Subject: Unattended soft-serve ice cream vending machine

Hello,

We run vending sites in shopping centres and cinemas. We need a self-service machine that freezes soft-serve from ready milk mix and hands it over in a cup, with a choice of three sauces and three dry toppings. We plan on 200 machines a year. It is a middle-priced product, but it has to be noticed from across a hall.

One visit should last for at least 80 cups of about 80 g. A customer shouldn't wait more than 30 seconds, and at busy times we sell one cup a minute. The mix must stay at 5 °C or below while it waits, without freezing. Our paper cup has a 76 mm rim and a 56 mm foot, is 55 mm high and nests at 6.5 mm. Filled, it may weigh up to 0.3 kg.

The machine stands indoors on a smooth floor, within 1150 mm of width, 1050 mm of depth and 2400 mm of height. Empty, it should weigh 260 kg. It runs from one 230 V, 50 Hz, 16 A socket and may draw 2500 W. Customers order on our 21.5 inch touch screen, which has a VESA 100 mount, and pay with coins, notes or cards.

Children will use it. A hand put in for the cup must not reach anything that moves. A power cut must not leave ice cream running out. The staff who refill the machine must not be able to get at the takings. Everything that milk touches has to be washed every night without tools, in the sink or in place.

It will be built by a sheet-metal and machine shop. There is no money for injection moulds, and there are few hands for finishing work.

Please send us a proposal.

Kind regards,
Operations, vending sites

**Design reasoning**

## What one cup asks of the machine

80 cups of 80 g need 6.4 kg of mix. Freezing takes about 150 kJ/kg, so one cup a minute needs 80 g × 150 kJ/kg / 60 s = 200 W. The beater adds up to 40 N m × 14.7 rad/s = 590 W of heat. Together that is 790 W. The condensing unit gives 1400 W at −10 °C, but less at the colder evaporation that the barrel needs. Its output there has to be taken from the maker's table and set against 790 W plus the hopper's heat.

The cup must visit a cup store, the freezer outlet, sauces, toppings and the hatch.

## Choices that fix the layout

| Question | Chosen | Rejected, and why |
|---|---|---|
| Moving the cup | One arm of 220 mm that swings and lifts | Slides: 372 mm across, 265 mm deep and a lift make three drives, two with rails among food |
| Storing cups | Turret with three tubes of 30 | One tube for 80 is 569 mm high and ends at 1625 mm. A sleeve of 30 lifted over its rim reaches 1870 mm, above the roof at 1700 mm |
| Driving the beater | Worm reducer, motor hanging down | In line, the 237 mm motor and some 100 mm of gearbox bring the depth to about 1070 mm, over the limit |
| Cooling the mix | Two circuits from one unit | One shared evaporating temperature would freeze mix on the hopper's wall |
| Guarding the hatch | Shutter that brings a clear hood down round the cup | A plain shutter leaves a 133 × 191 mm way into the chamber |

All stations lie on the arm's circle, 190° from cup store to hatch. The freezer stands behind the hatch, and the payment column is at the right. A floor at 533 mm parts the food chamber from the machine room.

## Arm and lift under the floor

Screw, rail and motors hang below the chamber floor. A 20 mm stainless column comes through, in an acetal bush with a raised lip against drips, and the screw's end stands in a closed acetal cup. The lift travels 250 mm and brings the rim to 23 mm under the nozzle.

Arm and cup give the column about 1 N m. Over the 415 mm from bearings to hub, the column's own bending lowers the cup by less than 0.1 mm; what arm, bearings and rail add is to be tested.

| Axis | Needs | Has |
|---|---|---|
| Lift | About 3 kg × 9.81 = 29 N, plus friction | 70 N |
| Swing | 0.02 kg m² to 90°/s in 0.2 s: 0.16 N m | 3 N m |
| Turret | 0.027 kg m² to 60°/s in 0.2 s: 0.14 N m | 1 N m |
| Cup drop | Friction under 1.5 N of cups | 0.5 N m |
| Draw valve | 154 N of spring, plus ring friction | 300 N |
| Shutter | About 0.4 kg: 4 N, plus friction | 0.28 N m / 15 mm = 18.7 N |
| Beater | To be tested | 5.1 N m × 10 × 0.8 = 41 N m |

An 8 mm lead doesn't lock itself. The load turns the screw with 29 N × 8 mm / 2π = 0.04 N m, and a power-off brake of 0.3 N m holds it.

## Freezer that comes apart by hand

The barrel is stainless tube with a 96 mm bore. To the full probe, the hopper holds 207.6 × 207.6 × 202 mm less its corners, about 8.5 litres. Its own coil ends in a regulator that keeps it at −5 °C or warmer.

A 15 mm hexagon drives the beater, so beater and shaft pull out forwards. At 40 N m the hexagon bears 40 000 / 634 mm³ = 63 MPa. At the inverter's limit of 64 N m it bears 101 MPa, against a shear yield of about 120 MPa.

The draw piston is 25 mm thick and rises 50 mm. A spring of 1.2 N/mm, compressed 78 mm when shut, pushes it down with 94 N. The unpowered actuator takes 35 N of that to be driven back; the rest shuts the valve in a power cut, if the O-rings slide freely. The piston ends 0.3 mm above the nozzle's star and leaves little ice cream there.

Four knurled nuts hold the freezer door. Thumb screws, knurled nuts and hand-tightened plugs hold most other pieces that go to the sink, and chute and air tube lift off.

## Sauces and toppings

Three peristaltic pumps feed the sauces through hoses of 8 mm bore. Three wire augers dose the toppings. At the motor's peak of 1 N m, the 4 mm wire bears 32 × 1000 / (π × 4³) = 159 MPa.

## Cabinet, door and signs

Sheets of 1.2 and 1.5 mm are welded to 40 × 40 × 5 mm angles on a 3 mm base. The door has a closed frame of 20 × 30 × 2 mm box section. A lean of 150 N on its open edge pulls the stay with 150 × 645 / 84 = 1.15 kN, so a beam takes that to the hinge post and the hinges carry no stop.

With mix, I estimate 301 kg. On three castors with a factor of 1.3 that is 130 kg each, and they are rated 180 kg.

A lit header, a crest and a side light box make the machine visible. The crest sets the height.

## Making 200 a year without moulds

| Pieces | Material | Process and what it asks |
|---|---|---|
| Skins, panels, covers | DC01 | Laser, brushing machine and brake; constant thickness, open bends |
| Base, cup shelf, mast | S235, 3 mm | Laser, brushing machine and brake; thick enough to tap |
| Posts, beams, door frame | S235 sections | Sawn and drilled; square ends |
| Hopper, lids, topping boxes | Stainless 304 | Laser, brake, TIG |
| Hopper floor | Stainless 304 | Drawn in one stroke; round corners for a brush |
| Barrel | Stainless 304 tube | Sawn and honed |
| Column, piston, shafts | Stainless 304 | Turned; the drive shaft's hexagons are milled |
| Freezer door, nozzle | Acetal | Milled; turned and milled |
| Cams, ring, pinions, rack | PA12 | Powder printed; 800 cams a year don't pay for a mould |
| Coils and lines | Copper | Bent; all lines share one radius |
| Window, plaques, guides | Acrylic | Laser-cut or sawn |
| Shutter | Polycarbonate | Routed |

Condensing unit, motors, reducer, refrigerant valves, castors, payment units and screen are bought.

## Leads and hoses

Mains enters low at the rear and rises to a dry bay behind the payment column. A floor keeps the condenser's warm air out of it. Leads to the main door and the rear cover loop beside the hinges. The sauce hoses run from the pumps, at the right of the back wall, to the outlets.

## Building and servicing it

1. Weld and coat the cabinet, then fit castors and condensing unit.
2. Fit payment, cup and sauce units.
3. Weld and foam the freezer, hang it, add its drive, then braze and lag the lines.
4. Fit beater, freezer door and hopper top.
5. Add lift, toppings, electrics, header and light box.
6. Hang the main door, then the rear cover.

Staff refill and wash through the front door; technicians use the rear cover.

## Where it meets the brief

| Target | Verdict |
|---|---|
| 80 cups of 80 g | Met for cups and mix: 90 cups, and 8.5 litres less 1.8 to fill the barrel, × 1.1 kg/l = 7.4 kg against 6.4 kg. Whether sauces and toppings last as long has to be worked out from your portions; a sauce bottle holds about 0.5 litres |
| 30 s a cup | To be tested. Motions in series take 17 s (lift 4.6, drop 1.5, swing 2.1, valve 6.7, shutter 2.5), without dosing |
| One cup a minute | To be tested, once the condensing unit's output for the barrel is worked out |
| Mix at 5 °C or below, not frozen | To be tested |
| Our cup, 0.3 kg filled | The tubes' 80 mm bore clears the 76 mm rim, a ring of 65 mm bore holds the cup above its foot, and the column's 1 N m includes the 0.3 kg; parting single cups from the stack is to be tested |
| 1150 × 1050 × 2400 mm | Met: 1011 × 915 × 2160 mm |
| 260 kg empty | Missed: about 290 kg estimated, from the framed door, cash column and second circuit. Can you take 290 kg? If not, 30 kg must come out of the steel of cabinet and door, and their strength has to be worked out again |
| 2500 W | To be tested. At rated load, compressor 1010 + beater 1000 + supplies 340 = 2350 W. At 64 N m and full speed it would pass 2500 W for moments: 1010 + 1000 × 64 / 41 + 340 = 2911 W. So the inverter is set to hold the beater's input to 2500 − 1010 − 340 = 1150 W, which leaves 41 × 1150 / 1000 = 47 N m at full speed. Whether that turns stiff ice cream, and whether the compressor keeps to 1010 W in a warm hall, is to be tested. A 16 A socket carries 2500 W down to a power factor of 2500 / (230 × 16) = 0.68; the machine's is to be measured |
| Screen, payment, three sauces, three toppings | Met for payment (coins, notes, cards), sauces (three pumps) and toppings (three augers). The screen's housing has VESA 100 holes, but is drawn for a screen of 292 × 496 × 24.5 mm. Is yours that size? If not, the housing must change |
| Hand reaches nothing that moves | Missed: the hood has a 37 × 56 mm slot for the arm, which a finger can enter. A safety switch on the shutter must cut the power of lift, swing and every drive in the food chamber until the hatch is shut; a child's reach, how soon the arm stops without power, and how hard the closing shutter presses on a hand, are still to be tested |
| No flow in a power cut | To be tested: 94 N of spring less 35 N for the actuator leaves 59 N against ring friction |
| Takings apart from refilling | Missed in part: the column has its own lock, but is open for 68 mm under the roof, where leads enter, and for 19 mm under its door. A steel plate must close its top, with a grommet for the leads, and a bar the gap at the floor |
| Washing without tools | Missed in part: pieces come off by hand, and hopper and barrel are brushed in place, but the leak chamber behind the barrel can only be rinsed. The shaft's bush must come out by hand and leave room for a brush; the shaft seal's seat has to be worked out again. For the chamber's drain tube, of 6 mm bore, a flexible tube brush comes with the machine |
| Noticed across a hall | To be tested |
| Middle price | Not costed: parts and shop hours at 200 a year have to be worked out |

Some weak spots stay open. There is no pasteuriser or nozzle rinse, so hygiene rests on the nightly wash; whether the nozzle stays clean enough through a day is to be tested. The topping augers are held by set screws and are wiped in place. Sauces and toppings are dosed by time, and lift and swing have no encoders. The drive shaft has little margin at peak torque; notches and fatigue have to be worked out, and may call for a stronger stainless steel. The shop has few hands for finishing, so a brushing machine takes the sheet edges while the blanks are flat. Outer seams are still ground by hand; the hours for them have to be worked out. R404A has a high warming potential; where new machines may not use it, the cooling parts must change.

## Open points

The model below is still without these changes, and they hold up its release: shutter's safety switch, plate and bar for the cash column, brushable leak chamber, your answers on weight, screen size and portions, and other cooling parts where R404A may not be used. So do the sums for the barrel's cooling and the drive shaft.

design.py (build123d, millimetres) builds the pieces and their assembly, and ends with product, the parts list, where each made piece names the folder of its shop programs. Its other words: bodies: what moves as one, the first standing still; joins: how the copies of a body hold; joints: a tree, each at 0 in the pose drawn; stops: copies that meet at the end of a range; loops: pins that close a linkage; couples: gears, screws, belts and cables; followers: pushed along until they touch; springs: their two ends; cables: drawn only; order: each copy with the way it comes from, and how far; show: about six seconds of the product at work; along: threaded on before the wire is fixed; prop: only held or worked on; bends: pressed aside as the other moves; in_place: wound, tied or threaded where it sits; limbs: a latch, tab or flap that bends as part of its piece; yearly: how many are made in a year; spec: the ratings, loads, sizes and flows of such a product; turn: leaves its place by turning; lead: screwed in along its way; aside: pushed off its place meanwhile; drives: what moves each axis; tools: tool points with their payload; unit: two parts of one bought reducer or screw. Part 1 of 8:

FILE: design.py
"""Soft-serve vending machine: cabinet, door, signs, freezer, cup arm, cup and topping units, electrics."""
import math
from functools import cache

from build123d import *


# Cabinet. Its front face is y = 0, and x = 0 is its middle.
HALF, DEPTH, BOTTOM, TOP, CORNER = 440, 780, 77, 1700, 45
SKIN, PANEL, PLATE = 1.2, 1.5, 3
INSIDE = HALF - SKIN
BASE_Z = BOTTOM + SKIN
BASE_TOP = BASE_Z + PLATE
CASTOR_X, CASTOR_Y, CASTOR_BOLTS, CASTOR_WHEEL, CASTOR_TRAIL = 325, (135, 645), 48, 55, 18
CASTOR_T, CASTOR_PIN = 4, 10  # plate and fork of a castor for 180 kg, and its axle
POST, POST_T, POST_HOLE, POST_Z = 40, 5, 22, (125, 1678)  # angle 40 x 40 x 5
SHORT_POST_Z = 460  # ends above the pocket
FLOOR_Z, WALL_Y, LINER_X = 533, 595, -398
WALL_BACK = WALL_Y + PANEL
UPPER_OPENING, LOWER_OPENING = (-394, 170, FLOOR_Z, 1640), (-394, 170, 245, 495)
STRIKE, STRIKE_T, SHORT_STRIKE_Z = 30, 4, LOWER_OPENING[2:]  # angle 30 x 30 x 4 behind the openings' right edge and at the cash door
FLOOR_RIM = (3, 12)  # flat bar that keeps spills off the floor's front edge
REAR_OPENING, REAR_COVER, COVER_LIP = (-398, 398, 150, 1660), (-430, 412.5, 146, 1675), 16
COVER_HINGE_AT, COVER_HINGE_Z, COVER_OPENS = (418, DEPTH + 5), (260, 910, 1560), 180
COVER_LOCKS_AT = [(-375, 450), (-375, 1370)]
MAINS_AT, MAINS_SCREWS, BAY_FAN_AT, BAY_FAN_BOLTS = (250, 128), 42, (305, 1500), 105
AIR_INLET, AIR_INLET_X, AIR_INLET_Y = (262, 180), (-146, 146), 125  # in the base
COOLER_AT, BAFFLE_Y, BAFFLE_LEAD_AT, BAFFLE_SEAL = (-70, 480), 248, (412, 470), (10, 12)
BAY_FLOOR_Z, BAY_FLOOR_LEADS = 520, [(255, 652), (306, 652), (412, 660)]
DRIP_PAN_AT, DRIP_PAN = (-120, 195), (162, 265, 65)  # GN 1/4
WALL_GROMMETS = [(412, 990), (412, 1640), (412, 680), (100, 1640)]
BOND_AT, COVER_BOND_AT, DOOR_BOND_AT = (170, 600), (340, 600), (-250, 1650)  # earth studs

# Door. Its pieces have x = 0 on its middle line.
DOOR_X, DOOR_HALF, DOOR_Z, DOOR_FRONT, DOOR_BACK, DOOR_TOP_R = -120, 320, (174, 1710), -46, -10, 20
DOOR_INNER = DOOR_FRONT + SKIN
WINDOW, PANE, PANE_T = (551, 533, 1571), (590, 420, 1630), 5
TAPE_T, TAPE_LAP = 1, 19
PANE_FRONT = DOOR_INNER + TAPE_T
PANE_BACK = PANE_FRONT + PANE_T
FRAME, FRAME_WALL, FRAME_R, FRAME_Z = (20, 30), 2, 3, (219, 1690)  # a closed frame of box section inside the door
FRAME_X, FRAME_Y = DOOR_HALF - SKIN - FRAME[0], DOOR_INNER + FRAME[1] / 2
GASKET, RAIL_LEAD_X = (10, 16), -160
RETAINER, RETAINER_T, RETAINER_L, RETAINER_Z, RETAINER_SCREWS = 15, 2, 440, (750, 1320), (-180, 0, 180)
LEDGE_Z, LEDGE_SEAL_Z, LEDGE_SCREW_Z, LEDGE_LEAD_AT = 526, 514, (474, 492), (-284, -28.5)  # it parts the food chamber from the machine room
WIPER_T, WIPER_LIP = 1.5, (141, 14)  # the lip that overhangs the ledge and lies on the pane
HATCH, HATCH_Z = (133, 191), 742
BEZEL_W, BEZEL_Z, BEZEL_R, BEZEL_RIM, BEZEL_FRONT = 336, (993, 1617), 32, 9, -77
SCREEN, SCREEN_Z, VESA = (270, 478), 1270, 100  # 1 mm round the 268 x 476 that a 21.5 inch panel shows
SCREEN_UNIT, SCREEN_LAYERS = (292, 496), (1.5, 20, 3)  # its outline; its bosses, case and touch glass
SPEAKER_SLOT, SPEAKER_Z, SCREEN_LEAD_Z = (165, 27), 1545, 1590
SCREEN_SEAT = DOOR_FRONT - PANEL
BEZEL_BACK, BEZEL_RIM_T = SCREEN_SEAT - sum(SCREEN_LAYERS), 3
VALANCE_HALF, VALANCE_BOW, VALANCE_R, VALANCE_Z = 302, -122, 860, (1594, 1626, 1672)
SCALLOPS, SCALLOP_R, VALANCE_T = 5, 75, 3
BADGE, BADGE_Z, BADGE_R, BADGE_DISC = (566, 76), 311, 92, 100
CONE = [(0, -334, 9), (-95, -136), (-116, -115), (-116, -95), (-142, -55), (-126, -18), (-97, 3, 2), (-119, 39), (-95, 86), (-90, 123), (-43, 138), (16, 147, 14), (19, 184, 12),
        (80, 164), (106, 112), (94, 87, 2), (121, 43), (97, 3, 2), (125, -20), (138, -56), (112, -95), (112, -112), (96, -130)]
CONE_T, CONE_RIM, CONE_BARS, CONE_BAR_SLANT = 15, 8, [(-152, 118), (-193, 84), (-234, 54)], -10
HINGE_AT, HINGE_Z, DOOR_OPENS = (-HALF - 5, -5), (330, 940, 1550), 100
HINGE_T, CASH_HINGE_T = 5, 2.5
STAY_PINS, STAY, STAY_POST, STAY_PIN_D = ((-305, FRAME_Y), (-260, 18)), (26, 4), (18, 10), 10  # on the door and in the cabinet; the link's section; its posts
STAY_Z = FRAME_Z[0] + FRAME[0]
LOCK_AT, LOCK_L, LOCK_ROD, LOCK_ROD_Z = (283, -27), 42, 8, (262, 1663)  # in the door's top edge
HOOK_Z, HOOK_T, LUG_T = (275, 985, 1600), 4, 4
DOOR_SWITCH_AT, SERVICE_KEY_AT = (20, 1660), (90, 1655)  # behind the door
SHUTTER, SHUTTER_Z, SHUTTER_T, SHUTTER_TRAVEL = (156, 207), HATCH_Z, 3, 200
SHUTTER_Y = PANE_BACK + 0.3
GUIDE_DOWEL_X, GUIDE_DOWEL_Z, DOWEL_HOLES = 5.2, 288, (4.05, 4.1)  # from the shutter's edge and from the guide's middle; in the pane, and in guide and door
HOOD_Y, HOOD_T, HOOD_Z = 2.5, 3, (847, 1044)
HOOD_SLOT, HOOD_EYE = (36, 68, 56, 5), (6.5, 61, 20)  # degrees round its bend: from, to, height, radius for the arm; at, height, size for the eye
SILL_AT, SILL_SLOPE, SILL, SILL_TONGUE, SILL_LIP, SILL_EYE, SILL_STAND_Y = (-31.5, 643), 5, (168, 114), (132, 3.5), 8, (36, 69), 20
RACK_Y = SHUTTER_Y + SHUTTER_T
RACK_MODULE, RACK_Z, RACK_PITCH_X, RACK_PEG_X, RACK_PEG_Z, RACK_FLAG_Z = 1.5, (378, 636), 4.5, -1.5, (616, 630), (382, 605)
SHUTTER_SWITCH_Z, RACK_PEG_HOLE = (RACK_FLAG_Z[0], RACK_FLAG_Z[1] - SHUTTER_TRAVEL), 5.2
PINION_TEETH, PINION_Z, BRIDGE_Y, RACK_GUIDE_X = 20, 395, -21.5, -11.2
BRIDGE_Z, BRIDGE_STUDS, BRIDGE_SHIFT = (288, 416), [(x, z) for x in (-56, 90) for z in (300, 340)], 3  # the studs lie under the badge
PINION_X = RACK_PITCH_X + RACK_MODULE * PINION_TEETH / 2

# Header and its ornaments
HEADER_H, HEADER_D, HEADER_R = 240, 76, (20, 40)
HEADER_TOP = TOP + HEADER_H
HEADER_BOLTS, HEADER_LID_SCREWS = [(x, 45) for x in (-330, -110, 110, 330)], [(x, 63) for x in (-330, 0, 330)]
HEADER_LEAD_AT = (-220, 42)
SIGN, SIGN_AT, SIGN_R, SIGN_DEPTH = (650, 190), (94, 1820), 18, 20
SIGN_RINGS, MEDALLION, MEDALLION_X = [(6, 10), (17, 6), (28, 3)], 82, 248
NEON_BED, NEON_BAR, NEON_BAR_X, NEON_BAR_Z = (188, 16, 3), (182, 10, 5), -338, (1722, 1745, 1768)
SUNDAE_AT = (-335, 1790)
SUNDAE = [(-96, 0, 14), (-125, 144), (-110, 160), (-100, 179), (-87, 199), (-114, 228), (-96, 246), (-72, 228), (-65, 243), (-84, 286), (-65, 299), (-40, 267), (-21, 284),
          (2, 289), (0, 270), (41, 249), (86, 297), (103, 283), (58, 237), (77, 221), (84, 199), (99, 173), (121, 153), (94, 0, 14)]
SWIRL = [(-119, 142), (-106, 160), (-94, 182), (-71, 204), (-47, 241), (-31, 274), (-1, 286), (-3, 267), (34, 248), (71, 225), (79, 199), (96, 172), (118, 150), (96, 132),
         (19, 126), (9, 88), (-1, 123), (-18, 116), (-31, 129), (-88, 128)]
SMALL_CONE = [(-77, 93), (-55, 113), (-31, 96), (-55, 18)]
CREST_Y, CLOUD_T, CREST_SCREW_X = 22, 10, (-260, -50, 160, 340)
CLOUD = [(-333, 0, 2), (-339, 140, 20), (-298, 133), (-236, 165), (-183, 169), (-130, 183), (-37, 162), (20, 103), (87, 103), (162, 159), (246, 157), (352, 72), (404, 0, 2)]
WAVE = [(-236, 0, 2), (-236, 16, 2), (-187, 22), (-161, 72), (-125, 75), (-68, 51), (12, 51), (100, 115), (162, 73), (210, 85), (299, 41), (370, 46), (398, 0, 2)]
UPPER_SCRIPT = [(-190, 83), (-174, 167), (-180, 220), (-147, 216), (-110, 216), (-128, 161), (-95, 171), (-77, 157), (-49, 170), (-17, 161), (-19, 134), (4, 119), (-6, 95),
                (-50, 83), (-86, 93), (-121, 83), (-147, 91), (-159, 82)]
LOWER_SCRIPT = [(-187, 24), (-171, 64), (-139, 80), (-108, 72), (-90, 80), (-59, 72), (-33, 81), (-3, 77), (11, 62), (42, 81), (82, 81), (108, 72), (144, 81), (184, 79), (188, 12),
                (157, 12), (135, 24), (108, 14), (77, 21), (38, 10), (7, 26), (-15, 6), (-59, 9), (-94, 1), (-112, 15), (-147, 2), (-176, 9)]
STAR_AT, STAR_R = (271, 88), 84

# Side light box
LIGHT_AT, LIGHT, LIGHT_Z, LIGHT_CAP = (-523, 80), (96, 76), (291, 1704), 25
LIGHT_TUBE, LIGHT_TUBE_Y, LIGHT_TUBE_R, LIGHT_TUBE_RISE, LIGHT_FLANGE_BOLTS, LIGHT_FLANGE_T = 16, 60, 26, 40, 36, 5
LIGHT_ARM_Z = (LIGHT_Z[0] - LIGHT_CAP - LIGHT_TUBE_RISE, LIGHT_Z[1] + LIGHT_CAP + LIGHT_TUBE_RISE)

# Payment column
PAY_X, PAY_Z, PAY_PANEL, PAY_R = 330, 1087, (184, 618), 22
READER, READER_Z, BUTTON_Z, COIN, COIN_Z = (80, 100), (1273, 1121), 948, 38, 885
PAY_STUDS = [(PAY_X + x, z + s * h) for z, h in ((READER_Z[0], 45), (READER_Z[1], 45), (COIN_Z, 22)) for x in (-52, 52) for s in (-1, 1)]
PAY_COVER, PAY_COVER_TOP = (262, 166), 1630
CASH_HINGE_AT, CASH_HINGE_Z, CASH_DOOR_Z, CASH_LOCK_AT, CASH_LOCK_L = (PAY_COVER[0] - 5, 144), (720, 1450), (552, 1625), (56, 1020), 16
CUP_EYE_AT, CASH_BOX, CASH_BOX_Y, COIN_RETURN_Y, STACKER_H = (275, 938), (120, 62, 150), 65, 118, 240
POCKET_Z, POCKET_FRAME, POCKET, POCKET_DEPTH, POCKET_SCREWS = 365, (200, 140), (175, 102), 110, (188, 73)

# Cup arm: all stations lie on one circle
REACH, HATCH_Y, STATION_HALF_ANGLE = 220, 25, 37
AXIS = (DOOR_X + REACH * math.cos(math.radians(STATION_HALF_ANGLE)), HATCH_Y + REACH * math.sin(math.radians(STATION_HALF_ANGLE)))
CUP_ANGLE, HEAD_ANGLE, SAUCE_ANGLE, TOPPING_ANGLE, HATCH_ANGLE = 27, 180 - STATION_HALF_ANGLE, 185, 193, 180 + STATION_HALF_ANGLE
LIFT_TRAVEL, LEAD, SCREW_X, MAST_X, MAST_HALF, MAST_Z = 250, 8, 55, 100, 42, 155
LIFT_MOTOR_Z, BRACKET_Z, CARRIAGE_Z, RAIL_Z = 170, 200, 232, 355
LIFT_OPENING, LIFT_PLATE, LIFT_PLATE_T, LIFT_PLATE_SCREWS = (-52, 128, 45), (-66, 140, 64), 4, [(x, y) for x in (-40, 115) for y in (-55, 55)]
LIFT_SWITCHES, BUSH_BOLTS, CUP_BOLTS, LIFT_STOP_Z = [(24, 207), (24, 514)], 42, 28, 184.5
HOUSING_H, HOUSING_BOLTS, SWING_BOLTS, FLAG_Z = 54, 52, 28, 216
COLUMN_D, JOURNAL_D, COLUMN_Z, HUB_H, HUB_BOLTS, ARM_T = 20, 16.97, (209, 690), 22, 30, 5
HOUSING_Z = BRACKET_Z + PLATE
ARM_Z = COLUMN_Z[1] + 4
CUP_RIM, CUP_MOUTH, CUP_FOOT, CUP_H, CUP_SINK, CUP_PITCH, CUPS_A_TUBE = 76, 70, 56, 55, 36, 6.5, 30
RING_D = CUP_FOOT + (CUP_MOUTH - CUP_FOOT) * CUP_SINK / CUP_H

# Cup dropper and turret
SHELF_Z, SHELF_CORNER = 1053, (160, 168)
SHELF_TOP = SHELF_Z + PLATE
CAM_R, CAM_TEETH, RING_TEETH, DROP_TEETH, DROP_H, DROP_FLOOR = 48, 16, (112, 124), 24, 30.3, 3
DROP_PINION_X = (RING_TEETH[1] + DROP_TEETH) / 2
DROP_EARS, DROP_EAR_R, DROP_EAR_T, DROP_FACE = (135, 225, 315), 75, 7, 12
EYES, EYE_Z, EYE_SCREW_R = {"stack": (180, 48), "cam": (45, 62.5)}, -12, 71.5  # angle and radius of each eye's lens
TURRET_R, TURRET_ANGLE, TURRET_DISC, TUBE_D, TUBE_WALL, TUBE_H, TURRET_HUB_H, TURRET_BOLTS, TURRET_FLAG_R = 90, 70, 286, 90, 5, 284, 13, 30, 126
TURRET_T = 8
TURRET_Z = SHELF_TOP + 1 + TURRET_HUB_H

# Freezer. Its pieces have their origin in the middle of the barrel's mouth
PISTON_Y, BARREL_Z, BARREL_D, BARREL_BORE, BARREL_L = -33, 1070, 102, 96, 250
SHELL_HALF, SHELL_Z, BACK_PLATE_T, SHELL_NOTCH = 135, (-95, 326), 6, 12
FREEZER_Y = 2 * AXIS[1] - HATCH_Y - PISTON_Y
FREEZER_BACK = WALL_Y - FREEZER_Y
UPRIGHT_X, FREEZER_BOLT_Z, WALL_OPENING = 155, (-50, 285), (-126, 126, -88, 255)
CAP_LIP, CAP_T, CAP_BOSS, LEAK_CHAMBER, SHAFT_D, SHAFT_BUSH = 4, 7, 60, 52, 18, (20, 26, 1)  # the bush: outside, flange, flange's thickness
DRAIN_D, DRAIN_WALL, DRAIN_R, DRAIN_Y, LEAK_TRAY, LEAK_TRAY_Z = 8, 1, 20, 261.5, (176, 108, 65), 852  # GN 1/9
COIL_TUBE, COIL_PITCH, COIL_TURNS, COIL_Y, COIL_INLET_Z, COIL_OUTLET_Z, OUTLET_TAIL_Y = 9.5, 11, 14, 42, -68, 75, 350
COIL_WALL, COIL_BEND_R = 1.2, 40
COIL_R = (BARREL_D + COIL_TUBE) / 2
HOPPER, HOPPER_Y, HOPPER_R, HOPPER_Z, DISH_H, DISH_R = 210, 135, 30, 90, 20, 12
HOPPER_COIL_Z, HOPPER_COIL_RISE, HOPPER_COIL_RUNS = 120, 13, 9
HOPPER_COIL_HALF, HOPPER_COIL_R = (HOPPER + COIL_TUBE) / 2, HOPPER_R + COIL_TUBE / 2
FEED_Y, FEED_D, FEED_WALL, FEED_L = 214, 16, 1.5, 43
FEED_LEAD_IN, FEED_LEAD_ANGLE = 2.5, 15  # length and angle of the lead-in for the air tube's O-ring (ISO 3601-2)
AGITATOR_Y, PROBE_AT, PROBE_L, BRIDGE_STUDS_AT = 160, [(70, 205), (-70, 205)], (190, 35), [(-122, 195), (122, 195)]  # the probes tell low and full
BRIDGE_SPAN, BRIDGE_MOUTH, LID_Y, LID_SKIRT = (12, 262), (-92, 92, 42, 126), (26, 138), 14
AGITATOR_D, AGITATOR_L, GLAND, GLAND_SEAL = 10, 222, (30, 24, 12), (22, 7)  # the shaft under the bridge's top; the gland's outside, spigot and height
COUPLING_Z, COUPLING_D, SLINGER_D, COUPLING_PIN_Z, COUPLING_SCREW_Z, AGITATOR_TOP = (15, 51), 18, 36, 27, 43, 32  # over the bridge's top
STAND_H, STAND_HALF, STAND_Y, STAND_STUDS, STAND_PLUG_Y = 58, 38, (146, 214), [(-50, 180), (50, 180)], 202
FILLER, FILLER_SLOPE, FILLER_NECK, FILLER_NECK_Y, FILLER_RISE, FILLER_END, SADDLE_Y = (120, 410, 45), 8, (50, 1.5), 80, 12, 30, 80  # the neck stands so far from the tray's low end
WELL_D, WELL_WALL, WELL_Y, SENSOR, HEAD_SWITCH_AT = 8, 0.9, 200, (6, 30), (35, 58)
PROBE_WELLS = [((BARREL_D + WELL_D) / 2, 0), (30, HOPPER_Z - WELL_D / 2)]  # against the barrel and under the hopper
HEAD, HEAD_T, HEAD_EAR_T, HEAD_RIB, STUD_PITCH, PISTON_D, PORT_D, PORT_Z, PISTON_TRAVEL = 130, 54, 28, 62, 104, 25, 14, -38, 50
PISTON_LEAD_IN, PISTON_LEAD_ANGLE = 3, 15  # length and angle of the lead-in for the piston's O-rings (ISO 3601-2)
HEAD_R, SEAL_GROOVE, NOSE_SEAT, STUD_HOLE, TAPPED_DEPTH = 13, (103, 111, 2.3), (16.3, 11), 9, 10
NOZZLE_STAR, NOZZLE_H, NOZZLE_FLOOR, NOZZLE_FLANGE, NOZZLE_BOLTS, NOZZLE_HOLE = (11, 0.5, 1.1, 6), 14, 2, 4, 48, 4.5
PISTON_Z = (NOZZLE_FLOOR - NOZZLE_H - HEAD / 2 + 0.3, 95)  # shut, its end stands 0.3 over the nozzle's star
PISTON_RINGS, PISTON_PIN_Z, ACTUATOR_Z, ACTUATOR_PIN_Z = (-57, 0), 85, (160, 279), 297
ACTUATOR_D, SPRING_SEAT, SPRING_Z = 28, (38, 8), (PISTON_Z[1] + 8, 250)
VALVE_SPRING, SPRING_WIRE, SPRING_COILS, SPRING_FREE = 36, 3, 16, 225  # 1.2 N/mm: 95 N shut and 155 N open
SPIDER_Y, SPIDER_T, SPIDER_ARM, ROD_R, ROD_D, ROD_PITCH, ROD_Y = (56, 112, 168, 224), 5, (18, 46.5), 31, 8, 112, (48, 236)
BEAD_D, BEAD_R, BLADE_T, BLADE_L, BLADE_LEAN, BLADE_BEVEL, BLADE_Y = 8, 39.5, 5, 20.5, 18, 28, (41.5, 246.8)
FLIGHT_Y, FLIGHT_R, FLIGHT_T, FLIGHT_SLANT = 23, 47.3, 4, 20  # the front auger: two half turns of 70 pitch
CORE_D, END_FLOAT, BEATER_HUB_Y, COLLAR_T, HEX, DRIVE_HEXAGONS = 24, 2, (196, 228), 6, 15, (20, 28)
WORM_OFFSET, REDUCER_Y, REDUCER_BOLTS, MOTOR_DROP, BEATER_RATIO = 50, 96, 84, 103, 10
REDUCER_RECESS, CAP_ROOM = 4, 1.5  # depth of the flange's recess; the cap's boss ends so far short of its floor
AIR_TUBE_H, AIR_TUBE_BORE, AIR_TUBE_RING_Z = 225, 8, -8.5

# Refrigerant lines behind the back wall
LIQUID_TUBE, LIQUID_WALL, PIPE_R, PIPE_Y, LAGGING_D, BULB_Y, BULB = 6.35, 0.8, 30, 755, 28, 605, (10, 50)
SOCKET_DEPTH, TEE_STOP, VALVE_STOP, SOLENOID_STOP, REGULATOR_STOP, NIPPLE_L = 10, 6, 16, 26, 42, 60  # a stop: from a fitting's middle to its tube's end
FLAT_BAR, SOLENOID_FOOT, SOLENOID_SCREWS, PIPE_BRACKET_L = (30, 4), 18, 40, 160
VALVE_Y = WALL_BACK + POST + FLAT_BAR[1] + SOLENOID_FOOT
REGULATOR_Y = FREEZER_Y + OUTLET_TAIL_Y + REGULATOR_STOP
CLIP_Z, CLIP_T, CLIP_REACH = (600, 950), 1.6, 20  # reach: from the line to the clip's screw
BYPASS_STUBS, BYPASS_Z, PRESSURE_SWITCH_AT = ((0, 155), (170, 175)), 217, (-120, 195)  # on the condensing unit: (y, top) of the hot gas and the suction stub

# Toppings and sauces. The topping pieces have their origin on the auger's axis, in the motor's seat
TRAY_Z, TRAY_Y, TRAY_HALF, AUGER_RISE, TOPPING_PITCH, TRAY_STUD_X, TRAY_STUD_Z = 1180, (70, 210), 118, 35, 70, 102, (1205, 1300)
BOX_Y, BOX_HALF, BOX_H, TROUGH_R, BOX_FOOT_Y = (-84, -8), 32, 185, 16, -21
AUGER_R, AUGER_WIRE, AUGER_PITCH, AUGER_TURNS, AUGER_START, AUGER_HUB = 10, 4, 18, 5, 22, (7, 19, 27)  # the hub's back, shoulder and end
SPOUT_D, SPOUT_WALL, SPOUT_L, WEIR_H = 32, 1.5, 40, 11  # a heap of 25 degrees that runs in the spout ends under the weir's edge
HOSE_D, HOSE_R, SAUCE_PITCH = 12, 36, 20  # silicone hose of 8 bore
FUNNEL_Y, FUNNEL_Z, FUNNEL_HALF, FUNNEL_SCREW_X = (78, 123), 1010, 90, 107
COWL_Y, COWL_Z, COWL_T, COWL_SCREW_Y, COWL_SCREW_Z = (55, 280), (1055, 1420), 1, 265, (1215, 1260)
SAUCE_X, PUMP_Y, PUMP_Z, PUMP_BOLTS, BOTTLE_Y, BOTTLE_D, BOTTLE_RACK_Z = (225, 295, 365), 520, 900, 42, 548, 64, 600

# Dry bay
BAY_X, BAY_Z, BAY_HALF, BAY_GAP, BAY_SCREW_Z = 305, (560, 1620), 90, 14.5, (575, 1090, 1605)
BAY_FACE = WALL_BACK + BAY_GAP + 2
DIN_Z, FILTER_Z, INVERTER_Z, SUPPLY_24_Z, SUPPLY_12_Z, BOARD_Z, EARTH_AT = 645, 745, 895, 1135, 1312, 1490, (-72, 745)
BOARD, BOARD_HOLES = (160, 200), [(x, y) for x in (-75, 75) for y in (-95, 0, 95)]
BOARD_POSTS = [(17, -79), (10, -30), (10, 25), (0, 80)]
OUTPUTS = ["Contactor", "Fan", "Drop motor", "Turret motor", "Agitator", "Pump 1", "Pump 2", "Pump 3", "Auger 1", "Auger 2", "Auger 3", "Valve", "Shutter", "Swing motor", "Lift motor"]
INPUTS = ["Lift low", "Lift high", "Swing home", "Shutter open", "Shutter shut", "Cup eye", "Stack eye", "Cam eye", "Turret home", "Service key", "Freezer door", "Door", "Hatch eye", "Barrel probe", "Hopper probe"]
MIDDLE_INPUTS = ["Pressure", "Valve shut", "Level", "Full"]
LINKS = ["Screen", "Payment", "Inverter"]
SOCKET_U, SOCKET_PITCH, INLET_AT = 60, 11, (-40, -92)
SOCKETS = {name: (u, SOCKET_PITCH * (k - 7)) for u, names in ((-SOCKET_U, OUTPUTS), (SOCKET_U, INPUTS)) for k, name in enumerate(names)}
SOCKETS |= {name: (24 * (k - 1), 92) for k, name in enumerate(LINKS)}
COILS = {"Barrel solenoid": (22, -93), "Hopper solenoid": (22, -84), "Lift brake": (-29, 38)}
SOCKETS |= COILS | {name: (22, SOCKET_PITCH * (k + 2)) for k, name in enumerate(MIDDLE_INPUTS)}
TRUNK_X = 412

# Bought: refrigeration condensing unit R404A, 230 V, 1400 W at -10 C
COOLER_W = 420  # frame width, across the air
COOLER_D = 460  # frame depth, along the air
COOLER_H = 330  # height
COOLER_HX = 390  # between the mounting holes across the air
COOLER_HY = 400  # between the mounting holes along the air
COOLER_HOLE = 8.5  # mounting hole
COOLER_FAN = 254  # fan diameter
COOLER_POT_A = 235  # compressor pot across the air
COOLER_POT_B = 180  # compressor pot along the air
COOLER_POT_H = 220  # compressor pot's height
COOLER_SUCTION = 9.5  # suction tube
COOLER_LIQUID = 6.4  # liquid tube

# Bought: IEC induction motor 80 B14, 0.75 kW, 1400 rpm, 230/400 V
BEATER_MOTOR_P = 120  # flange diameter
BEATER_MOTOR_LA = 12  # flange thickness
BEATER_MOTOR_BOLTS = 100  # bolt circle M, four holes at 45 degrees
BEATER_MOTOR_HOLE = 6  # thread of the holes in B14, clear hole in B5
BEATER_MOTOR_N = 80  # spigot diameter j6
BEATER_MOTOR_T = 3  # spigot height
BEATER_MOTOR_NECK = 120  # diameter behind the flange
BEATER_MOTOR_D = 19  # shaft diameter
BEATER_MOTOR_E = 40  # shaft length from the flange's face
BEATER_MOTOR_F = 6  # key width
BEATER_MOTOR_GA = 21.5  # shaft's underside to the key's top
BEATER_MOTOR_KEY = 30  # key length
BEATER_MOTOR_TAP = 6  # centre thread in the shaft's end
BEATER_MOTOR_AC = 156  # housing diameter over the fins
BEATER_MOTOR_LB = 237  # length behind the flange's face
BEATER_MOTOR_AD = 124  # axis to the top of the terminal box
BEATER_MOTOR_BOX = 98  # terminal box width and length

# Bought: lead screw stepper motor 17 x 48 with power-off brake 24 V 4 W 0.3 N m, Tr8 x 8, 370 long
LIFT_MOTOR_S = 42.3  # side of the square flange
LIFT_MOTOR_L = 48  # body length behind the flange's face
LIFT_MOTOR_P = 31  # pitch of the four screw holes
LIFT_MOTOR_HOLE = 3  # tapped screw hole's thread
LIFT_MOTOR_DEEP = 4.5  # depth of the screw hole
LIFT_MOTOR_PILOT = 22  # centring boss's diameter
LIFT_MOTOR_PH = 2  # centring boss's height
LIFT_MOTOR_D = 8  # screw's outer diameter
LIFT_MOTOR_SL = 370  # screw's length from the flange's face
LIFT_MOTOR_FRONT = 8  # front end cap's thickness
LIFT_MOTOR_REAR = 9  # rear end cap's thickness
LIFT_MOTOR_CH = 4.5  # chamfer of the four corners
LIFT_MOTOR_NUT = 22  # nut flange's diameter
LIFT_MOTOR_NT = 3.5  # nut flange's thickness
LIFT_MOTOR_NB = 10.2  # nut barrel's diameter
LIFT_MOTOR_NL = 15  # nut's whole length
LIFT_MOTOR_NP = 16  # circle of the nut's four screw holes
LIFT_MOTOR_NH = 3.5  # nut's screw hole
LIFT_MOTOR_BRAKE = (38, 28)  # the brake's diameter and length

# Bought: profile rail and carriage miniature 15, long, 320 long, 6.37 kN
RAIL_L = 320  # rail length; cut to order
RAIL_WR = 15  # rail width
RAIL_HR = 10  # rail height
RAIL_WAIST = 12.6  # rail width between the ball tracks
RAIL_PITCH = 40  # rail holes' pitch
RAIL_END = 6  # least distance from a rail hole to the rail's end
RAIL_HOLE = 3.5  # rail's screw hole
RAIL_HEAD = 6  # counterbore diameter
RAIL_SINK = 4.5  # counterbore depth
RAIL_H = 16  # height from the rail's underside to the carriage's top
RAIL_GAP = 4  # carriage's height above the rail's underside
RAIL_W = 32  # carriage width
RAIL_BODY = 32  # carriage width below the flange; W where it has none
RAIL_FLANGE = 5  # flange thickness
RAIL_LC = 58.8  # carriage length over its end caps
RAIL_LB = 43.4  # length of its steel block
RAIL_BX = 25  # carriage holes' pitch along the rail
RAIL_BY = 25  # carriage holes' pitch across
RAIL_TH = 3  # carriage holes' thread
RAIL_DEEP = 4  # carriage holes' thread depth

# Bought: gear motor 37 mm, 24 V, 60 rpm, 0.5 N m
GEAR_MOTOR_D = 37  # gearbox diameter
GEAR_MOTOR_GEARS = 24  # gearbox length
GEAR_MOTOR_CAN = 34.5  # motor diameter
GEAR_MOTOR_CAN_L = 30.8  # motor length behind the gearbox
GEAR_MOTOR_OFF = 7  # shaft from the gearbox's middle
GEAR_MOTOR_SHAFT = 6  # shaft diameter
GEAR_MOTOR_FLAT = 5.5  # shaft over its flat
GEAR_MOTOR_SHAFT_L = 21  # shaft's end from the front
GEAR_MOTOR_FLAT_L = 12  # length of the flat
GEAR_MOTOR_BOSS = 12  # boss round the shaft, diameter
GEAR_MOTOR_BOSS_H = 6  # boss height
GEAR_MOTOR_RING = 31  # circle of the six M3 threads, diameter
GEAR_MOTOR_ENCODER = 0  # length of the encoder, 0 without

# Bought: worm gear motor 24 V 30 rpm, 0.5 N m, 46 x 32, shaft 6 mm, and those of 10 and 60 rpm in the same case
WORM_MOTOR_BOX_L = 46  # gearbox length
WORM_MOTOR_BOX_W = 32  # gearbox width
WORM_MOTOR_BOX_H = 25  # gearbox height
WORM_MOTOR_END = 14.5  # from the shaft to the gearbox's far end
WORM_MOTOR_MOTOR = 24.4  # motor diameter
WORM_MOTOR_MOTOR_L = 31  # motor length
WORM_MOTOR_SHAFT = 6  # output shaft's diameter
WORM_MOTOR_OUT = 14  # shaft beyond the mounting face
WORM_MOTOR_FLAT = 5.5  # shaft across its flat
WORM_MOTOR_FLAT_L = 11  # length of the flat
WORM_MOTOR_BACK = 0  # shaft beyond the other side (0 = one shaft end)
WORM_MOTOR_BOSS = 10  # diameter of the bush round the shaft
WORM_MOTOR_BOSS_H = 0.8  # height of that bush
WORM_MOTOR_HX = 33  # fixing holes, along the gearbox
WORM_MOTOR_HY = 18  # fixing holes, across
WORM_MOTOR_SCREW = 3  # fixing thread, metric coarse
WORM_MOTOR_DEEP = 5  # depth of the thread

# Bought: enclosed power supply 24 V 200 W, 8.8 A, 215 x 115 x 30
SUPPLY_24_L = 215  # length
SUPPLY_24_W = 115  # width
SUPPLY_24_H = 30  # height
SUPPLY_24_HOLES = [[-75.0, -25.0], [-75.0, 25.0], [75.0, -25.0], [75.0, 25.0]]  # threaded holes in the base, x and y
SUPPLY_24_THREAD = 4  # their thread
SUPPLY_24_SCREW_IN = 4  # how deep a screw may enter the base
SUPPLY_24_ENDS = 9  # screw terminals
SUPPLY_24_PITCH = 9.5  # terminals, centre to centre
SUPPLY_24_STEP = 17  # length of the terminals' end
SUPPLY_24_VENTS = [23, 12]  # ventilation holes along and across
SUPPLY_24_VENT_X = -8.5  # middle of the ventilation holes
SUPPLY_24_FAN = []  # fan diameter; none if it cools by itself

# Bought: enclosed power supply 12 V 100 W, 8.5 A, 129 x 97 x 30
SUPPLY_12_L = 129  # length
SUPPLY_12_W = 97  # width
SUPPLY_12_H = 30  # height
SUPPLY_12_HOLES = [[-52.5, -38.5], [-52.5, 38.5], [52.5, -38.5], [52.5, 38.5]]  # threaded holes in the base, x and y
SUPPLY_12_THREAD = 3  # their thread
SUPPLY_12_SCREW_IN = 2  # how deep a screw may enter the base
SUPPLY_12_ENDS = 7  # screw terminals
SUPPLY_12_PITCH = 9.5  # terminals, centre to centre
SUPPLY_12_STEP = 17  # length of the terminals' end
SUPPLY_12_VENTS = [12, 10]  # ventilation holes along and across
SUPPLY_12_VENT_X = -8.5  # middle of the ventilation holes
SUPPLY_12_FAN = []  # fan diameter; none if it cools by itself

# Bought: axial fan 120 x 120 x 25, 24 V, 135 m3/h
FAN_S = 120  # side of the square frame
FAN_T = 25  # depth of the frame
FAN_P = 105  # pitch of the four screw holes
FAN_HOLE = 4.3  # screw hole
FAN_FL = 4  # thickness of each of the two flanges
FAN_BORE = 115.6  # air duct's inner diameter
FAN_HUB = 42  # rotor hub's diameter
FAN_BLADES = 7  # blades
FAN_ARMS = 4  # struts that hold the motor
FAN_ARM = 3.4  # depth of the struts
FAN_WIRE = 1.5  # lead's outer diameter


# ---------------------------------------------------------------- drawing aids

UP, DOWN, LEFT, RIGHT, FRONT, BACK = (0, 0, 1), (0, 0, -1), (-1, 0, 0), (1, 0, 0), (0, -1, 0), (0, 1, 0)
ON_Z = (Align.CENTER, Align.CENTER, Align.MIN)


def facing(y):
    """Sketch plane (x, z) at y; it extrudes toward the customer."""
    return Plane((0, y, 0), x_dir=RIGHT, z_dir=FRONT)


def beside(x):
    """Sketch plane (y, z) at x; it extrudes to the right."""
    return Plane((x, 0, 0), x_dir=BACK, z_dir=RIGHT)


def level(z):
    return Plane.XY.offset(z)


def at(point, way=UP, x=None):
    """A place whose z axis points that way."""
    return Plane(point, x_dir=x, z_dir=way).location


def polar(r, angle, about=(0, 0)):
    return about[0] + r * math.cos(math.radians(angle)), about[1] + r * math.sin(math.radians(angle))


def circle_of(d, count, first=0, about=(0, 0)):
    return [polar(d / 2, first + 360 * k / count, about) for k in range(count)]


def corners(w, h, about=(0, 0)):
    return [(about[0] + x * w / 2, about[1] + y * h / 2) for x, y in ((-1, -1), (1, -1), (1, 1), (-1, 1))]


def station(angle):
    return polar(REACH, angle, AXIS)


def blended(points, radii, closed):
    """Edges along the points, each corner rounded by its radius or by what its sides leave room for."""
    n, ends = len(points), []
    turn = [0 if not closed and k in (0, n - 1) else math.radians((points[k] - points[k - 1]).get_angle(points[(k + 1) % n] - points[k])) for k in range(n)]
    want = [r * math.tan(t / 2) for r, t in zip(radii, turn)]
    for k, p in enumerate(points):
        back, on = points[k - 1] - p, points[(k + 1) % n] - p
        if want[k] < 1e-6:
            ends.append((p, None, p))
            continue
        run = min(want[k], *(side.length * max(want[k] / (want[k] + other), 0) for side, other in ((back, want[k - 1]), (on, want[(k + 1) % n]))))
        crown = (back.normalized() + on.normalized()).normalized() * (run * math.tan(turn[k] / 4))
        ends.append((p + back.normalized() * run, p + crown, p + on.normalized() * run))
    edges = []
    for k, (start, crown, end) in enumerate(ends):
        if crown is not None:
            edges.append(Edge.make_three_point_arc(start, crown, end))
        if (closed or k < n - 1) and (ends[(k + 1) % n][0] - end).length > 1e-6:
            edges.append(Edge.make_line(end, ends[(k + 1) % n][0]))
    return edges


def outline(points, r=0):
    """A flat shape through (u, v) or (u, v, corner radius)."""
    if sum(a[0] * b[1] - a[1] * b[0] for a, b in zip(points, [*points[1:], points[0]])) < 0:
        points = points[::-1]
    return Face(Wire(blended([Vector(p[0], p[1]) for p in points], [p[2] if len(p) > 2 else r for p in points], True)))


def oblong(w, h, r=0, about=(0, 0)):
    return outline(corners(w, h, about), r)


def span(u0, u1, v0, v1, r=0):
    return outline([(u0, v0), (u1, v0), (u1, v1), (u0, v1)], r)


def disc(d, about=(0, 0)):
    return Face(Wire.make_circle(d / 2, Plane((*about, 0))))


def hexagon(flats):
    return outline(circle_of(flats / math.cos(math.radians(30)), 6))


def star(r, waist, tip, points=5):
    return outline([polar(r * (waist if k % 2 else 1), 180 * k / points - 90) for k in range(2 * points)], tip)


def inset(face, by):
    return Face(face.outer_wire().offset_2d(-by))


def strip(points, t, r=None):
    """The section of a bent sheet: the points lie on one face, the metal to their left; a third number is a bend's inside radius."""
    line, near, far = [Vector(p[0], p[1]) for p in points], [], []
    ways = [(b - a).normalized() for a, b in zip(line, line[1:])]
    for k, p in enumerate(line):
        a, b = ways[max(k - 1, 0)], ways[min(k, len(ways) - 1)]
        q = p + Vector(-a.Y - b.Y, a.X + b.X) * (t / (1 + a.dot(b)))
        inner, left = points[k][2] if len(points[k]) > 2 else r or t, a.cross(b).Z > 0
        bent = 0 < k < len(ways)
        near.append((p.X, p.Y, bent * (inner + t * left)))
        far.append((q.X, q.Y, bent * (inner + t * (not left))))
    return outline(near + far[::-1])


def flange(a, b, out, way, reach, t):
    """A square bend and its leg on a plate's edge from a to b, which lies on the face outside the bend."""
    plane = Plane(a, x_dir=out, z_dir=Vector(out).cross(Vector(way)))
    extrude(plane * strip([(0, 0), (2 * t, 0), (2 * t, reach)], t), amount=(Vector(b) - Vector(a)).length, dir=Vector(b) - Vector(a))


def pad(plane, shapes, height):
    """Extrudes the shapes from the plane, along its normal."""
    extrude([plane * s for s in (shapes if isinstance(shapes, list) else [shapes])], amount=height, dir=plane.z_dir)


def pocket(plane, shapes, depth):
    extrude([plane * s for s in (shapes if isinstance(shapes, list) else [shapes])], amount=depth, dir=plane.z_dir, mode=Mode.SUBTRACT)


def pierce(plane, shapes, reach=8):
    """Cuts the shapes through all that lies within reach of the plane."""
    pocket(plane.offset(-reach), shapes, 2 * reach)


def drill(plane, d, points, reach=8):
    pierce(plane, [disc(d, p) for p in points], reach)


def turn(profile, mode=Mode.ADD):
    """Revolves (radius, z) about z."""
    revolve(Plane.XZ * outline(profile), Axis.Z, mode=mode)


def drill_point(d, z, deep):
    """The half section of a blind hole that starts at z and goes deep (negative: down), with its drill's cone."""
    return [(0, z), (d / 2, z), (d / 2, z + deep), (0, z + deep + math.copysign(0.3 * d, deep))]


def pipe(edges, d, wall=0):
    """Sweeps a tube or rod along the edges."""
    for edge in edges:
        bore = [Wire.make_circle(d / 2 - wall, Plane(edge @ 0, z_dir=edge % 0))] if wall else []
        add(Solid.sweep(Face(Wire.make_circle(d / 2, Plane(edge @ 0, z_dir=edge % 0)), bore), Wire([edge]), is_frenet=True))


def wind(r, pitch, length, d, wall=0, place=Pos()):
    """Coils a tube or rod about z, to the right; its section lies in a plane through the axis."""
    section = (disc(d) - disc(d - 2 * wall)).faces()[0] if wall else disc(d)
    add(place * Solid.sweep(Plane((r, 0, 0), z_dir=BACK) * section, Wire([Edge.make_helix(pitch, length, r)]), is_frenet=True))


def route(points, r):
    return blended([Vector(p) for p in points], [r] * len(points), False)


def gear(module, teeth, backlash, first=0, tip=1.0, root=1.25):
    """A 20 degree involute outline with a tooth at the angle first."""
    pitch = module * teeth / 2
    base, roll = pitch * math.cos(math.radians(20)), lambda a: math.tan(a) - a
    half = lambda r: math.degrees((math.pi * module / 2 - backlash) / (2 * pitch) + roll(math.radians(20)) - roll(math.acos(min(base / r, 1))))
    radii = [pitch + module * h for h in ((-root, tip) if teeth > 60 else (-root, -0.45, 0, 0.5, tip))]
    flank = [(r, -half(r)) for r in radii] + [(r, half(r)) for r in radii[::-1]]
    return outline([polar(r, first + 360 * k / teeth + a) for k in range(teeth) for r, a in flank])


def d_bore(d, flat):
    """A round hole with a flat toward +y."""
    return (disc(d) & span(-d, d, -d, flat - d / 2)).faces()[0]


def door_outline(less=0):
    w, (z0, z1) = DOOR_HALF - less, DOOR_Z
    return outline([(-w, z0 + less, CORNER - less), (w, z0 + less, CORNER - less), (w, z1 - less, DOOR_TOP_R - less), (-w, z1 - less, DOOR_TOP_R - less)])


def arch(less=0):
    w, (z0, z1) = BEZEL_W / 2 - less, BEZEL_Z
    return outline([(-w, z0 + less, BEZEL_R - less), (w, z0 + less, BEZEL_R - less), (w, z1 - less, w), (-w, z1 - less, w)])


def header_outline(less=0):
    w, (low, high) = HALF - less, HEADER_R
    return outline([(-w, less, low - less), (w, less, low - less), (w, HEADER_H - less, high - less), (-w, HEADER_H - less, high - less)])


def cabinet_outline():
    return outline([(-HALF, BOTTOM, CORNER), (HALF, BOTTOM, CORNER), (HALF, TOP, 0), (-HALF, TOP, 0)])


CUP_STATION = station(CUP_ANGLE)
TURRET_AT = polar(TURRET_R, TURRET_ANGLE, CUP_STATION)
FUNNEL_X = station(TOPPING_ANGLE)[0] - DOOR_X
SAUCE_OUTLETS = [(station(SAUCE_ANGLE)[0] - DOOR_X + x, station(SAUCE_ANGLE)[1]) for x in (-SAUCE_PITCH, 0, SAUCE_PITCH)]
TURRET_RESTS = [polar(TURRET_DISC / 2 - 4, a, TURRET_AT) for a in (50, 140, 220, 310)]
COIL_FACE = (COOLER_W - 80, COOLER_H - 20, (COOLER_AT[0], BASE_TOP + COOLER_H / 2 + 10))
CASTORS = [(x, y) for x in (-CASTOR_X, CASTOR_X) for y in CASTOR_Y]
CASTOR_HOLES = [p for c in CASTORS for p in corners(CASTOR_BOLTS, CASTOR_BOLTS, c)]
COOLER_HOLES = corners(COOLER_HX, COOLER_HY, COOLER_AT)
AIR_INLETS = [(x, AIR_INLET_Y) for x in AIR_INLET_X]
FILTER_HOLES = corners(AIR_INLET[0] - 40, AIR_INLET[1] + 24)
FILTER_SCREWS = [(x + u, y + v) for x, y in AIR_INLETS for u, v in FILTER_HOLES]
RETAINER_HOLES_Z = [z + dz for z in RETAINER_Z for dz in RETAINER_SCREWS]
GUIDE_DOWELS = [(s * (SHUTTER[0] / 2 + GUIDE_DOWEL_X), SHUTTER_Z + v * GUIDE_DOWEL_Z) for v in (-1, 1) for s in (-1, 1)]
STAY_SHUT = math.dist(*STAY_PINS)

STAY_OPEN = math.dist(tuple(Vector(HINGE_AT) + (Vector(STAY_PINS[0]) - Vector(HINGE_AT)).rotate(Axis.Z, -DOOR_OPENS))[:2], STAY_PINS[1])
FREEZER_BOLTS = [(x, z) for x in (-UPRIGHT_X, UPRIGHT_X) for z in FREEZER_BOLT_Z]
WORM_HOLES = [(x, y) for x in (-25, 8) for y in (-9, 9)]  # the worm gear motor's four M3
GEAR_MOTOR_HOLES = circle_of(31, 3, 30, (0, -7))  # three of the 37 mm gear motor's six M3
RAIL_HOLES_Z = [RAIL_Z + RAIL_PITCH * (k - 3.5) for k in range(8)]
TOPPING_X = (-TOPPING_PITCH, 0, TOPPING_PITCH)
BAY_SCREWS = [(x, z) for x in (-80, 80) for z in BAY_SCREW_Z]
BAY_M4 = [(-72, DIN_Z), (72, DIN_Z), *[(20 + x, FILTER_Z) for x in (-48, 48)], *corners(70, 166, (0, INVERTER_Z))]
SUPPLY_24_SCREWS, SUPPLY_12_SCREWS = corners(50, 150, (0, SUPPLY_24_Z)), corners(105, 77, (0, SUPPLY_12_Z))
PUMP_HOLES = [(x + s * PUMP_BOLTS / 2, PUMP_Z + s * PUMP_BOLTS / 2) for x in SAUCE_X for s in (-1, 1)]
BUSH_SCREWS = circle_of(BUSH_BOLTS, 2, 90) + circle_of(CUP_BOLTS, 2, 90, (SCREW_X, 0))
FUNNEL_SCREWS = [(s * FUNNEL_SCREW_X, sum(FUNNEL_Y) / 2) for s in (-1, 1)]
TRAY_STUDS = [(s * TRAY_STUD_X, z) for s in (-1, 1) for z in TRAY_STUD_Z]
UPRIGHT_FACES = [DOOR_X + x + POST_HOLE for x in (-UPRIGHT_X, UPRIGHT_X)]
LIQUID_X, SUCTION_X = COOLER_AT[0] - COOLER_W / 2 + 13, UPRIGHT_FACES[1] + FLAT_BAR[1] + LAGGING_D / 2
CIRCUIT_X = (DOOR_X - COIL_R, DOOR_X - HOPPER_COIL_HALF)  # the feeds of barrel and hopper
SOLENOID_Z = BARREL_Z + COIL_INLET_Z - VALVE_STOP - NIPPLE_L - SOLENOID_STOP
SOLENOID_HOLES = [x + s * SOLENOID_SCREWS / 2 for x in CIRCUIT_X for s in (-1, 1)]


# ---------------------------------------------------------------- cabinet
# Here and in door and header, the sheets' cut edges are brushed 0.2 to 0.5 before folding, and the outer seams are ground flush; they are drawn square

@cache
def make_base():
    with BuildPart() as base:
        half = HALF - CORNER - 2
        pad(beside(-half), strip([(PANEL, BASE_Z + 28), (PANEL, BASE_Z), (DEPTH - PANEL, BASE_Z), (DEPTH - PANEL, BASE_Z + 28)], PLATE), 2 * half)
        drill(level(BASE_Z), 6.6, CASTOR_HOLES)
        drill(level(BASE_Z), 9, COOLER_HOLES)
        drill(level(BASE_Z), 3, FILTER_SCREWS)  # M3
        w, h = AIR_INLET
        pierce(level(BASE_Z), [oblong(w / 4 - 10, h, 8, (x + w / 4 * (k - 1.5), y)) for x, y in AIR_INLETS for k in range(4)])  # condenser air
    return base.part


@cache
def make_base_beam():
    with BuildPart() as beam:
        pad(facing(DEPTH / 2 - 12), oblong(25, 50, 4) - oblong(21, 46, 2), DEPTH - 24)
    return beam.part


def side_skin():
    pad(facing(DEPTH / 2 - PANEL), strip([(HALF - CORNER - 30, BOTTOM), (HALF, BOTTOM, CORNER - SKIN), (HALF, TOP)], SKIN), DEPTH - 2 * PANEL)


@cache
def make_right_skin():
    with BuildPart() as skin:
        side_skin()
    return skin.part


@cache
def make_left_skin():
    with BuildPart() as skin:
        side_skin()
        mirror(about=Plane.YZ, mode=Mode.REPLACE)
        drill(beside(-HALF), 5.5, [(LIGHT_TUBE_Y - DEPTH / 2, LIGHT_ARM_Z[0] + s * LIGHT_FLANGE_BOLTS / 2) for s in (-1, 1)])
    return skin.part


def post(z0, z1, w=POST, t=POST_T):
    pad(level(z0), outline([(0, 0), (w, 0), (w, t), (t, t), (t, w), (0, w)]), z1 - z0)


@cache
def make_hinge_post():
    with BuildPart() as angle:
        post(*POST_Z)
    return angle.part


@cache
def make_column_post():
    with BuildPart() as angle:
        post(SHORT_POST_Z, POST_Z[1])
    return angle.part


@cache
def make_strike_post(z0, z1):
    with BuildPart() as angle:
        post(z0, z1, STRIKE, STRIKE_T)
    return angle.part


@cache
def make_rear_post():
    with BuildPart() as angle:
        half = (POST_Z[1] - POST_Z[0]) / 2
        post(-half, half)
    return angle.part


@cache
def make_front_panel():
    with BuildPart() as panel:
        pad(facing(PANEL), cabinet_outline(), PANEL)
        pierce(facing(0), [span(*UPPER_OPENING, 6), span(*LOWER_OPENING, 6)])
        pierce(facing(0), [oblong(*READER, 1, (PAY_X, z)) for z in READER_Z] + [disc(COIN, (PAY_X, COIN_Z)), disc(16.2, (PAY_X, BUTTON_Z))])
        pierce(facing(0), oblong(POCKET[0] + 3, POCKET[1] + 3, 0, (PAY_X, POCKET_Z)))
        drill(facing(0), 3.4, corners(*POCKET_SCREWS, (PAY_X, POCKET_Z)))
        drill(facing(0), 4, PAY_STUDS)  # clinch studs M4
        drill(facing(0), 8.2, [DOOR_SWITCH_AT])
        pierce(facing(0), Pos(*SERVICE_KEY_AT) * lock_hole())
    return panel.part


@cache
def make_rear_frame():
    with BuildPart() as frame:
        pad(facing(0), cabinet_outline(), PANEL)
        pierce(facing(0), span(*REAR_OPENING, 6))
        pierce(facing(0), oblong(32, 24, 2, MAINS_AT))  # IEC 60320 C20 inlet
        drill(facing(0), 3.4, [(MAINS_AT[0] + s * MAINS_SCREWS / 2, MAINS_AT[1]) for s in (-1, 1)])
    return frame.part


@cache
def make_rear_cover():
    """Hangs on three hinges. Its folded lips stiffen it, and are its grip."""
    with BuildPart() as cover:
        (x0, x1, z0, z1), bend, end = REAR_COVER, 2 * SKIN, COVER_HINGE_AT[0] - 35
        pad(facing(SKIN), span(x0 + bend, x1, z0 + bend, z1 - bend), SKIN)
        for a, b, out in (((x0 + bend, z0 + 6), (x0 + bend, z1 - 6), LEFT), ((x0 + 6, z0 + bend), (end, z0 + bend), DOWN), ((x0 + 6, z1 - bend), (end, z1 - bend), UP)):
            flange((a[0], 0, a[1]), (b[0], 0, b[1]), out, BACK, COVER_LIP, SKIN)
        pierce(facing(0), [Pos(*p) * lock_hole() for p in COVER_LOCKS_AT])
        drill(facing(0), 4, [COVER_BOND_AT])  # clinch stud M4
        drill(facing(0), 4.5, corners(BAY_FAN_BOLTS, BAY_FAN_BOLTS, BAY_FAN_AT))
        outlet = [(x, 186 + 14 * k) for x in (-280, -150, -20, 110, 240) for k in range(22)]  # condenser air
        inlet = [(x, 760 + 14 * k) for x in (-150, -20, BAY_X) for k in range(8)]  # beater motor and dry bay
        pierce(facing(0), [oblong(110, 8, 4, p) for p in outlet + inlet] + [oblong(90, 7, 3.5, (BAY_FAN_AT[0], BAY_FAN_AT[1] + 11 * k)) for k in range(-4, 5)])
    return cover.part


@cache
def make_roof():
    with BuildPart() as roof:
        x, y0, y1 = INSIDE - 2 * PANEL, 3 * PANEL, DEPTH - 3 * PANEL
        pad(level(TOP), span(-x, x, y0, y1), -PANEL)
        for a, b, out in (((-x, y0), (x, y0), FRONT), ((-x, y1), (x, y1), BACK), ((-x, y0), (-x, y1), LEFT), ((x, y0), (x, y1), RIGHT)):
            flange((*a, TOP), (*b, TOP), out, DOWN, 20, PANEL)
        drill(level(TOP), 6.6, HEADER_BOLTS)
        drill(level(TOP), 20, [HEADER_LEAD_AT])
    return roof.part


@cache
def make_cross_beam():
    with BuildPart() as beam:
        pad(beside(-INSIDE), oblong(60, 30, 4) - oblong(56, 26, 2), 2 * INSIDE)
    return beam.part


@cache
def make_upright():
    with BuildPart() as upright:
        post(FLOOR_Z - PANEL, TOP - PANEL)
        drill(beside(0), 9, [(POST_HOLE, BARREL_Z + z) for z in FREEZER_BOLT_Z])
    return upright.part


def coil_face(less):
    w, h, middle = COIL_FACE
    return oblong(w - 2 * less, h - 2 * less, 2, middle)


@cache
def make_baffle():
    """Parts the cool air, which comes in through the base, from the warm air behind the condenser."""
    with BuildPart() as baffle:
        foot, x, top = HALF - CORNER - 2, INSIDE - 3, FLOOR_Z - PANEL
        pad(facing(BAFFLE_Y + SKIN), outline([(-foot, BASE_TOP), (foot, BASE_TOP), (x, BOTTOM + CORNER, 30), (x, top), (-x, top), (-x, BOTTOM + CORNER, 30)]), SKIN)
        notches = [oblong(27, 102, 2, (u, BASE_TOP)) for u in (-CASTOR_X, CASTOR_X)] + [oblong(DRIP_PAN[0] - 18, 2 * DRIP_PAN[2], 4, (DRIP_PAN_AT[0], top))]
        pierce(facing(BAFFLE_Y), [coil_face(BAFFLE_SEAL[0]), disc(32, BAFFLE_LEAD_AT), *notches])
    return baffle.part


@cache
def make_bay_floor():
    """Keeps the condenser's warm air out of the dry bay, which has its own slots and fan."""
    with BuildPart() as floor:
        x, y = INSIDE - POST_T, DEPTH - PANEL
        half = [(INSIDE, WALL_Y + 35), (INSIDE, y - POST), (x, y - POST), (x, y - POST_T), (INSIDE - POST, y - POST_T), (INSIDE - POST, y)]
        pad(level(BAY_FLOOR_Z), outline(half + [(-u, v) for u, v in half[::-1]]), SKIN)
        drill(level(BAY_FLOOR_Z), 32, BAY_FLOOR_LEADS)
        pierce(level(BAY_FLOOR_Z), [span(u - w / 2, u + w / 2, PIPE_Y - w / 2, DEPTH + w, w / 2) for u, w in ((LIQUID_X, LIQUID_TUBE + 6), (SUCTION_X, LAGGING_D + 1))])
    return floor.part


@cache
def make_valve_bracket():
    with BuildPart() as bracket:
        x0 = UPRIGHT_FACES[0] - POST_T
        pad(beside(x0), oblong(*FLAT_BAR[::-1]), SOLENOID_HOLES[1] + 8 - x0)
        drill(facing(0), 4, [(x, 0) for x in SOLENOID_HOLES])  # M4
    return bracket.part


@cache
def make_pipe_bracket():
    with BuildPart() as bracket:
        pad(facing(WALL_BACK + POST_T + PIPE_BRACKET_L - PIPE_Y + CLIP_REACH), oblong(*FLAT_BAR[::-1]), PIPE_BRACKET_L)
        drill(beside(0), 4, [(0, 0)])  # M4
    return bracket.part


@cache
def make_leak_shelf():
    with BuildPart() as shelf:
        front = WALL_Y - LEAK_TRAY[1]
        pad(beside(-LEAK_TRAY[0] / 2 + 20), strip([(WALL_Y, LEAK_TRAY_Z - 25), (WALL_Y, LEAK_TRAY_Z), (front, LEAK_TRAY_Z), (front, LEAK_TRAY_Z + 8)], PANEL), LEAK_TRAY[0] - 40)
    return shelf.part


@cache
def make_chamber_floor():
    with BuildPart() as floor:
        x, y0, y1 = INSIDE - 2 * PANEL, 3 * PANEL, POST + 4
        pad(level(FLOOR_Z), outline([(LINER_X, y0), (-LINER_X, y0), (-LINER_X, y1), (x, y1), (x, WALL_Y), (-x, WALL_Y), (-x, y1), (LINER_X, y1)]), -PANEL)
        flange((LINER_X, y0, FLOOR_Z), (-LINER_X, y0, FLOOR_Z), FRONT, DOWN, 30, PANEL)
        for s in (-1, 1):
            flange((s * x, y1, FLOOR_Z), (s * x, WALL_Y - 30, FLOOR_Z), (s, 0, 0), DOWN, 30, PANEL)
        drill(level(FLOOR_Z), 40, [(PAY_X, COIN_RETURN_Y)])
        x0, x1, half = LIFT_OPENING
        pierce(level(FLOOR_Z), [span(AXIS[0] + x0, AXIS[0] + x1, AXIS[1] - half, AXIS[1] + half, 2), oblong(DRIP_PAN[0] - 22, DRIP_PAN[1] - 22, 20, DRIP_PAN_AT)])
        drill(level(FLOOR_Z), 6.4, [(AXIS[0] + u, AXIS[1] + v) for u, v in LIFT_PLATE_SCREWS])  # clinch nuts M5
    return floor.part


@cache
def make_floor_rim():
    with BuildPart() as rim:
        pad(beside(LINER_X + SKIN), oblong(*FLOOR_RIM), UPPER_OPENING[1] + STRIKE - STRIKE_T - LINER_X - SKIN)
    return rim.part


@cache
def make_stay_beam():
    """Lies under the lower opening, and takes the stay's pull to the hinge post."""
    with BuildPart() as beam:
        post(POST - INSIDE, LOWER_OPENING[1] + STRIKE, STRIKE, STRIKE_T)
    return beam.part
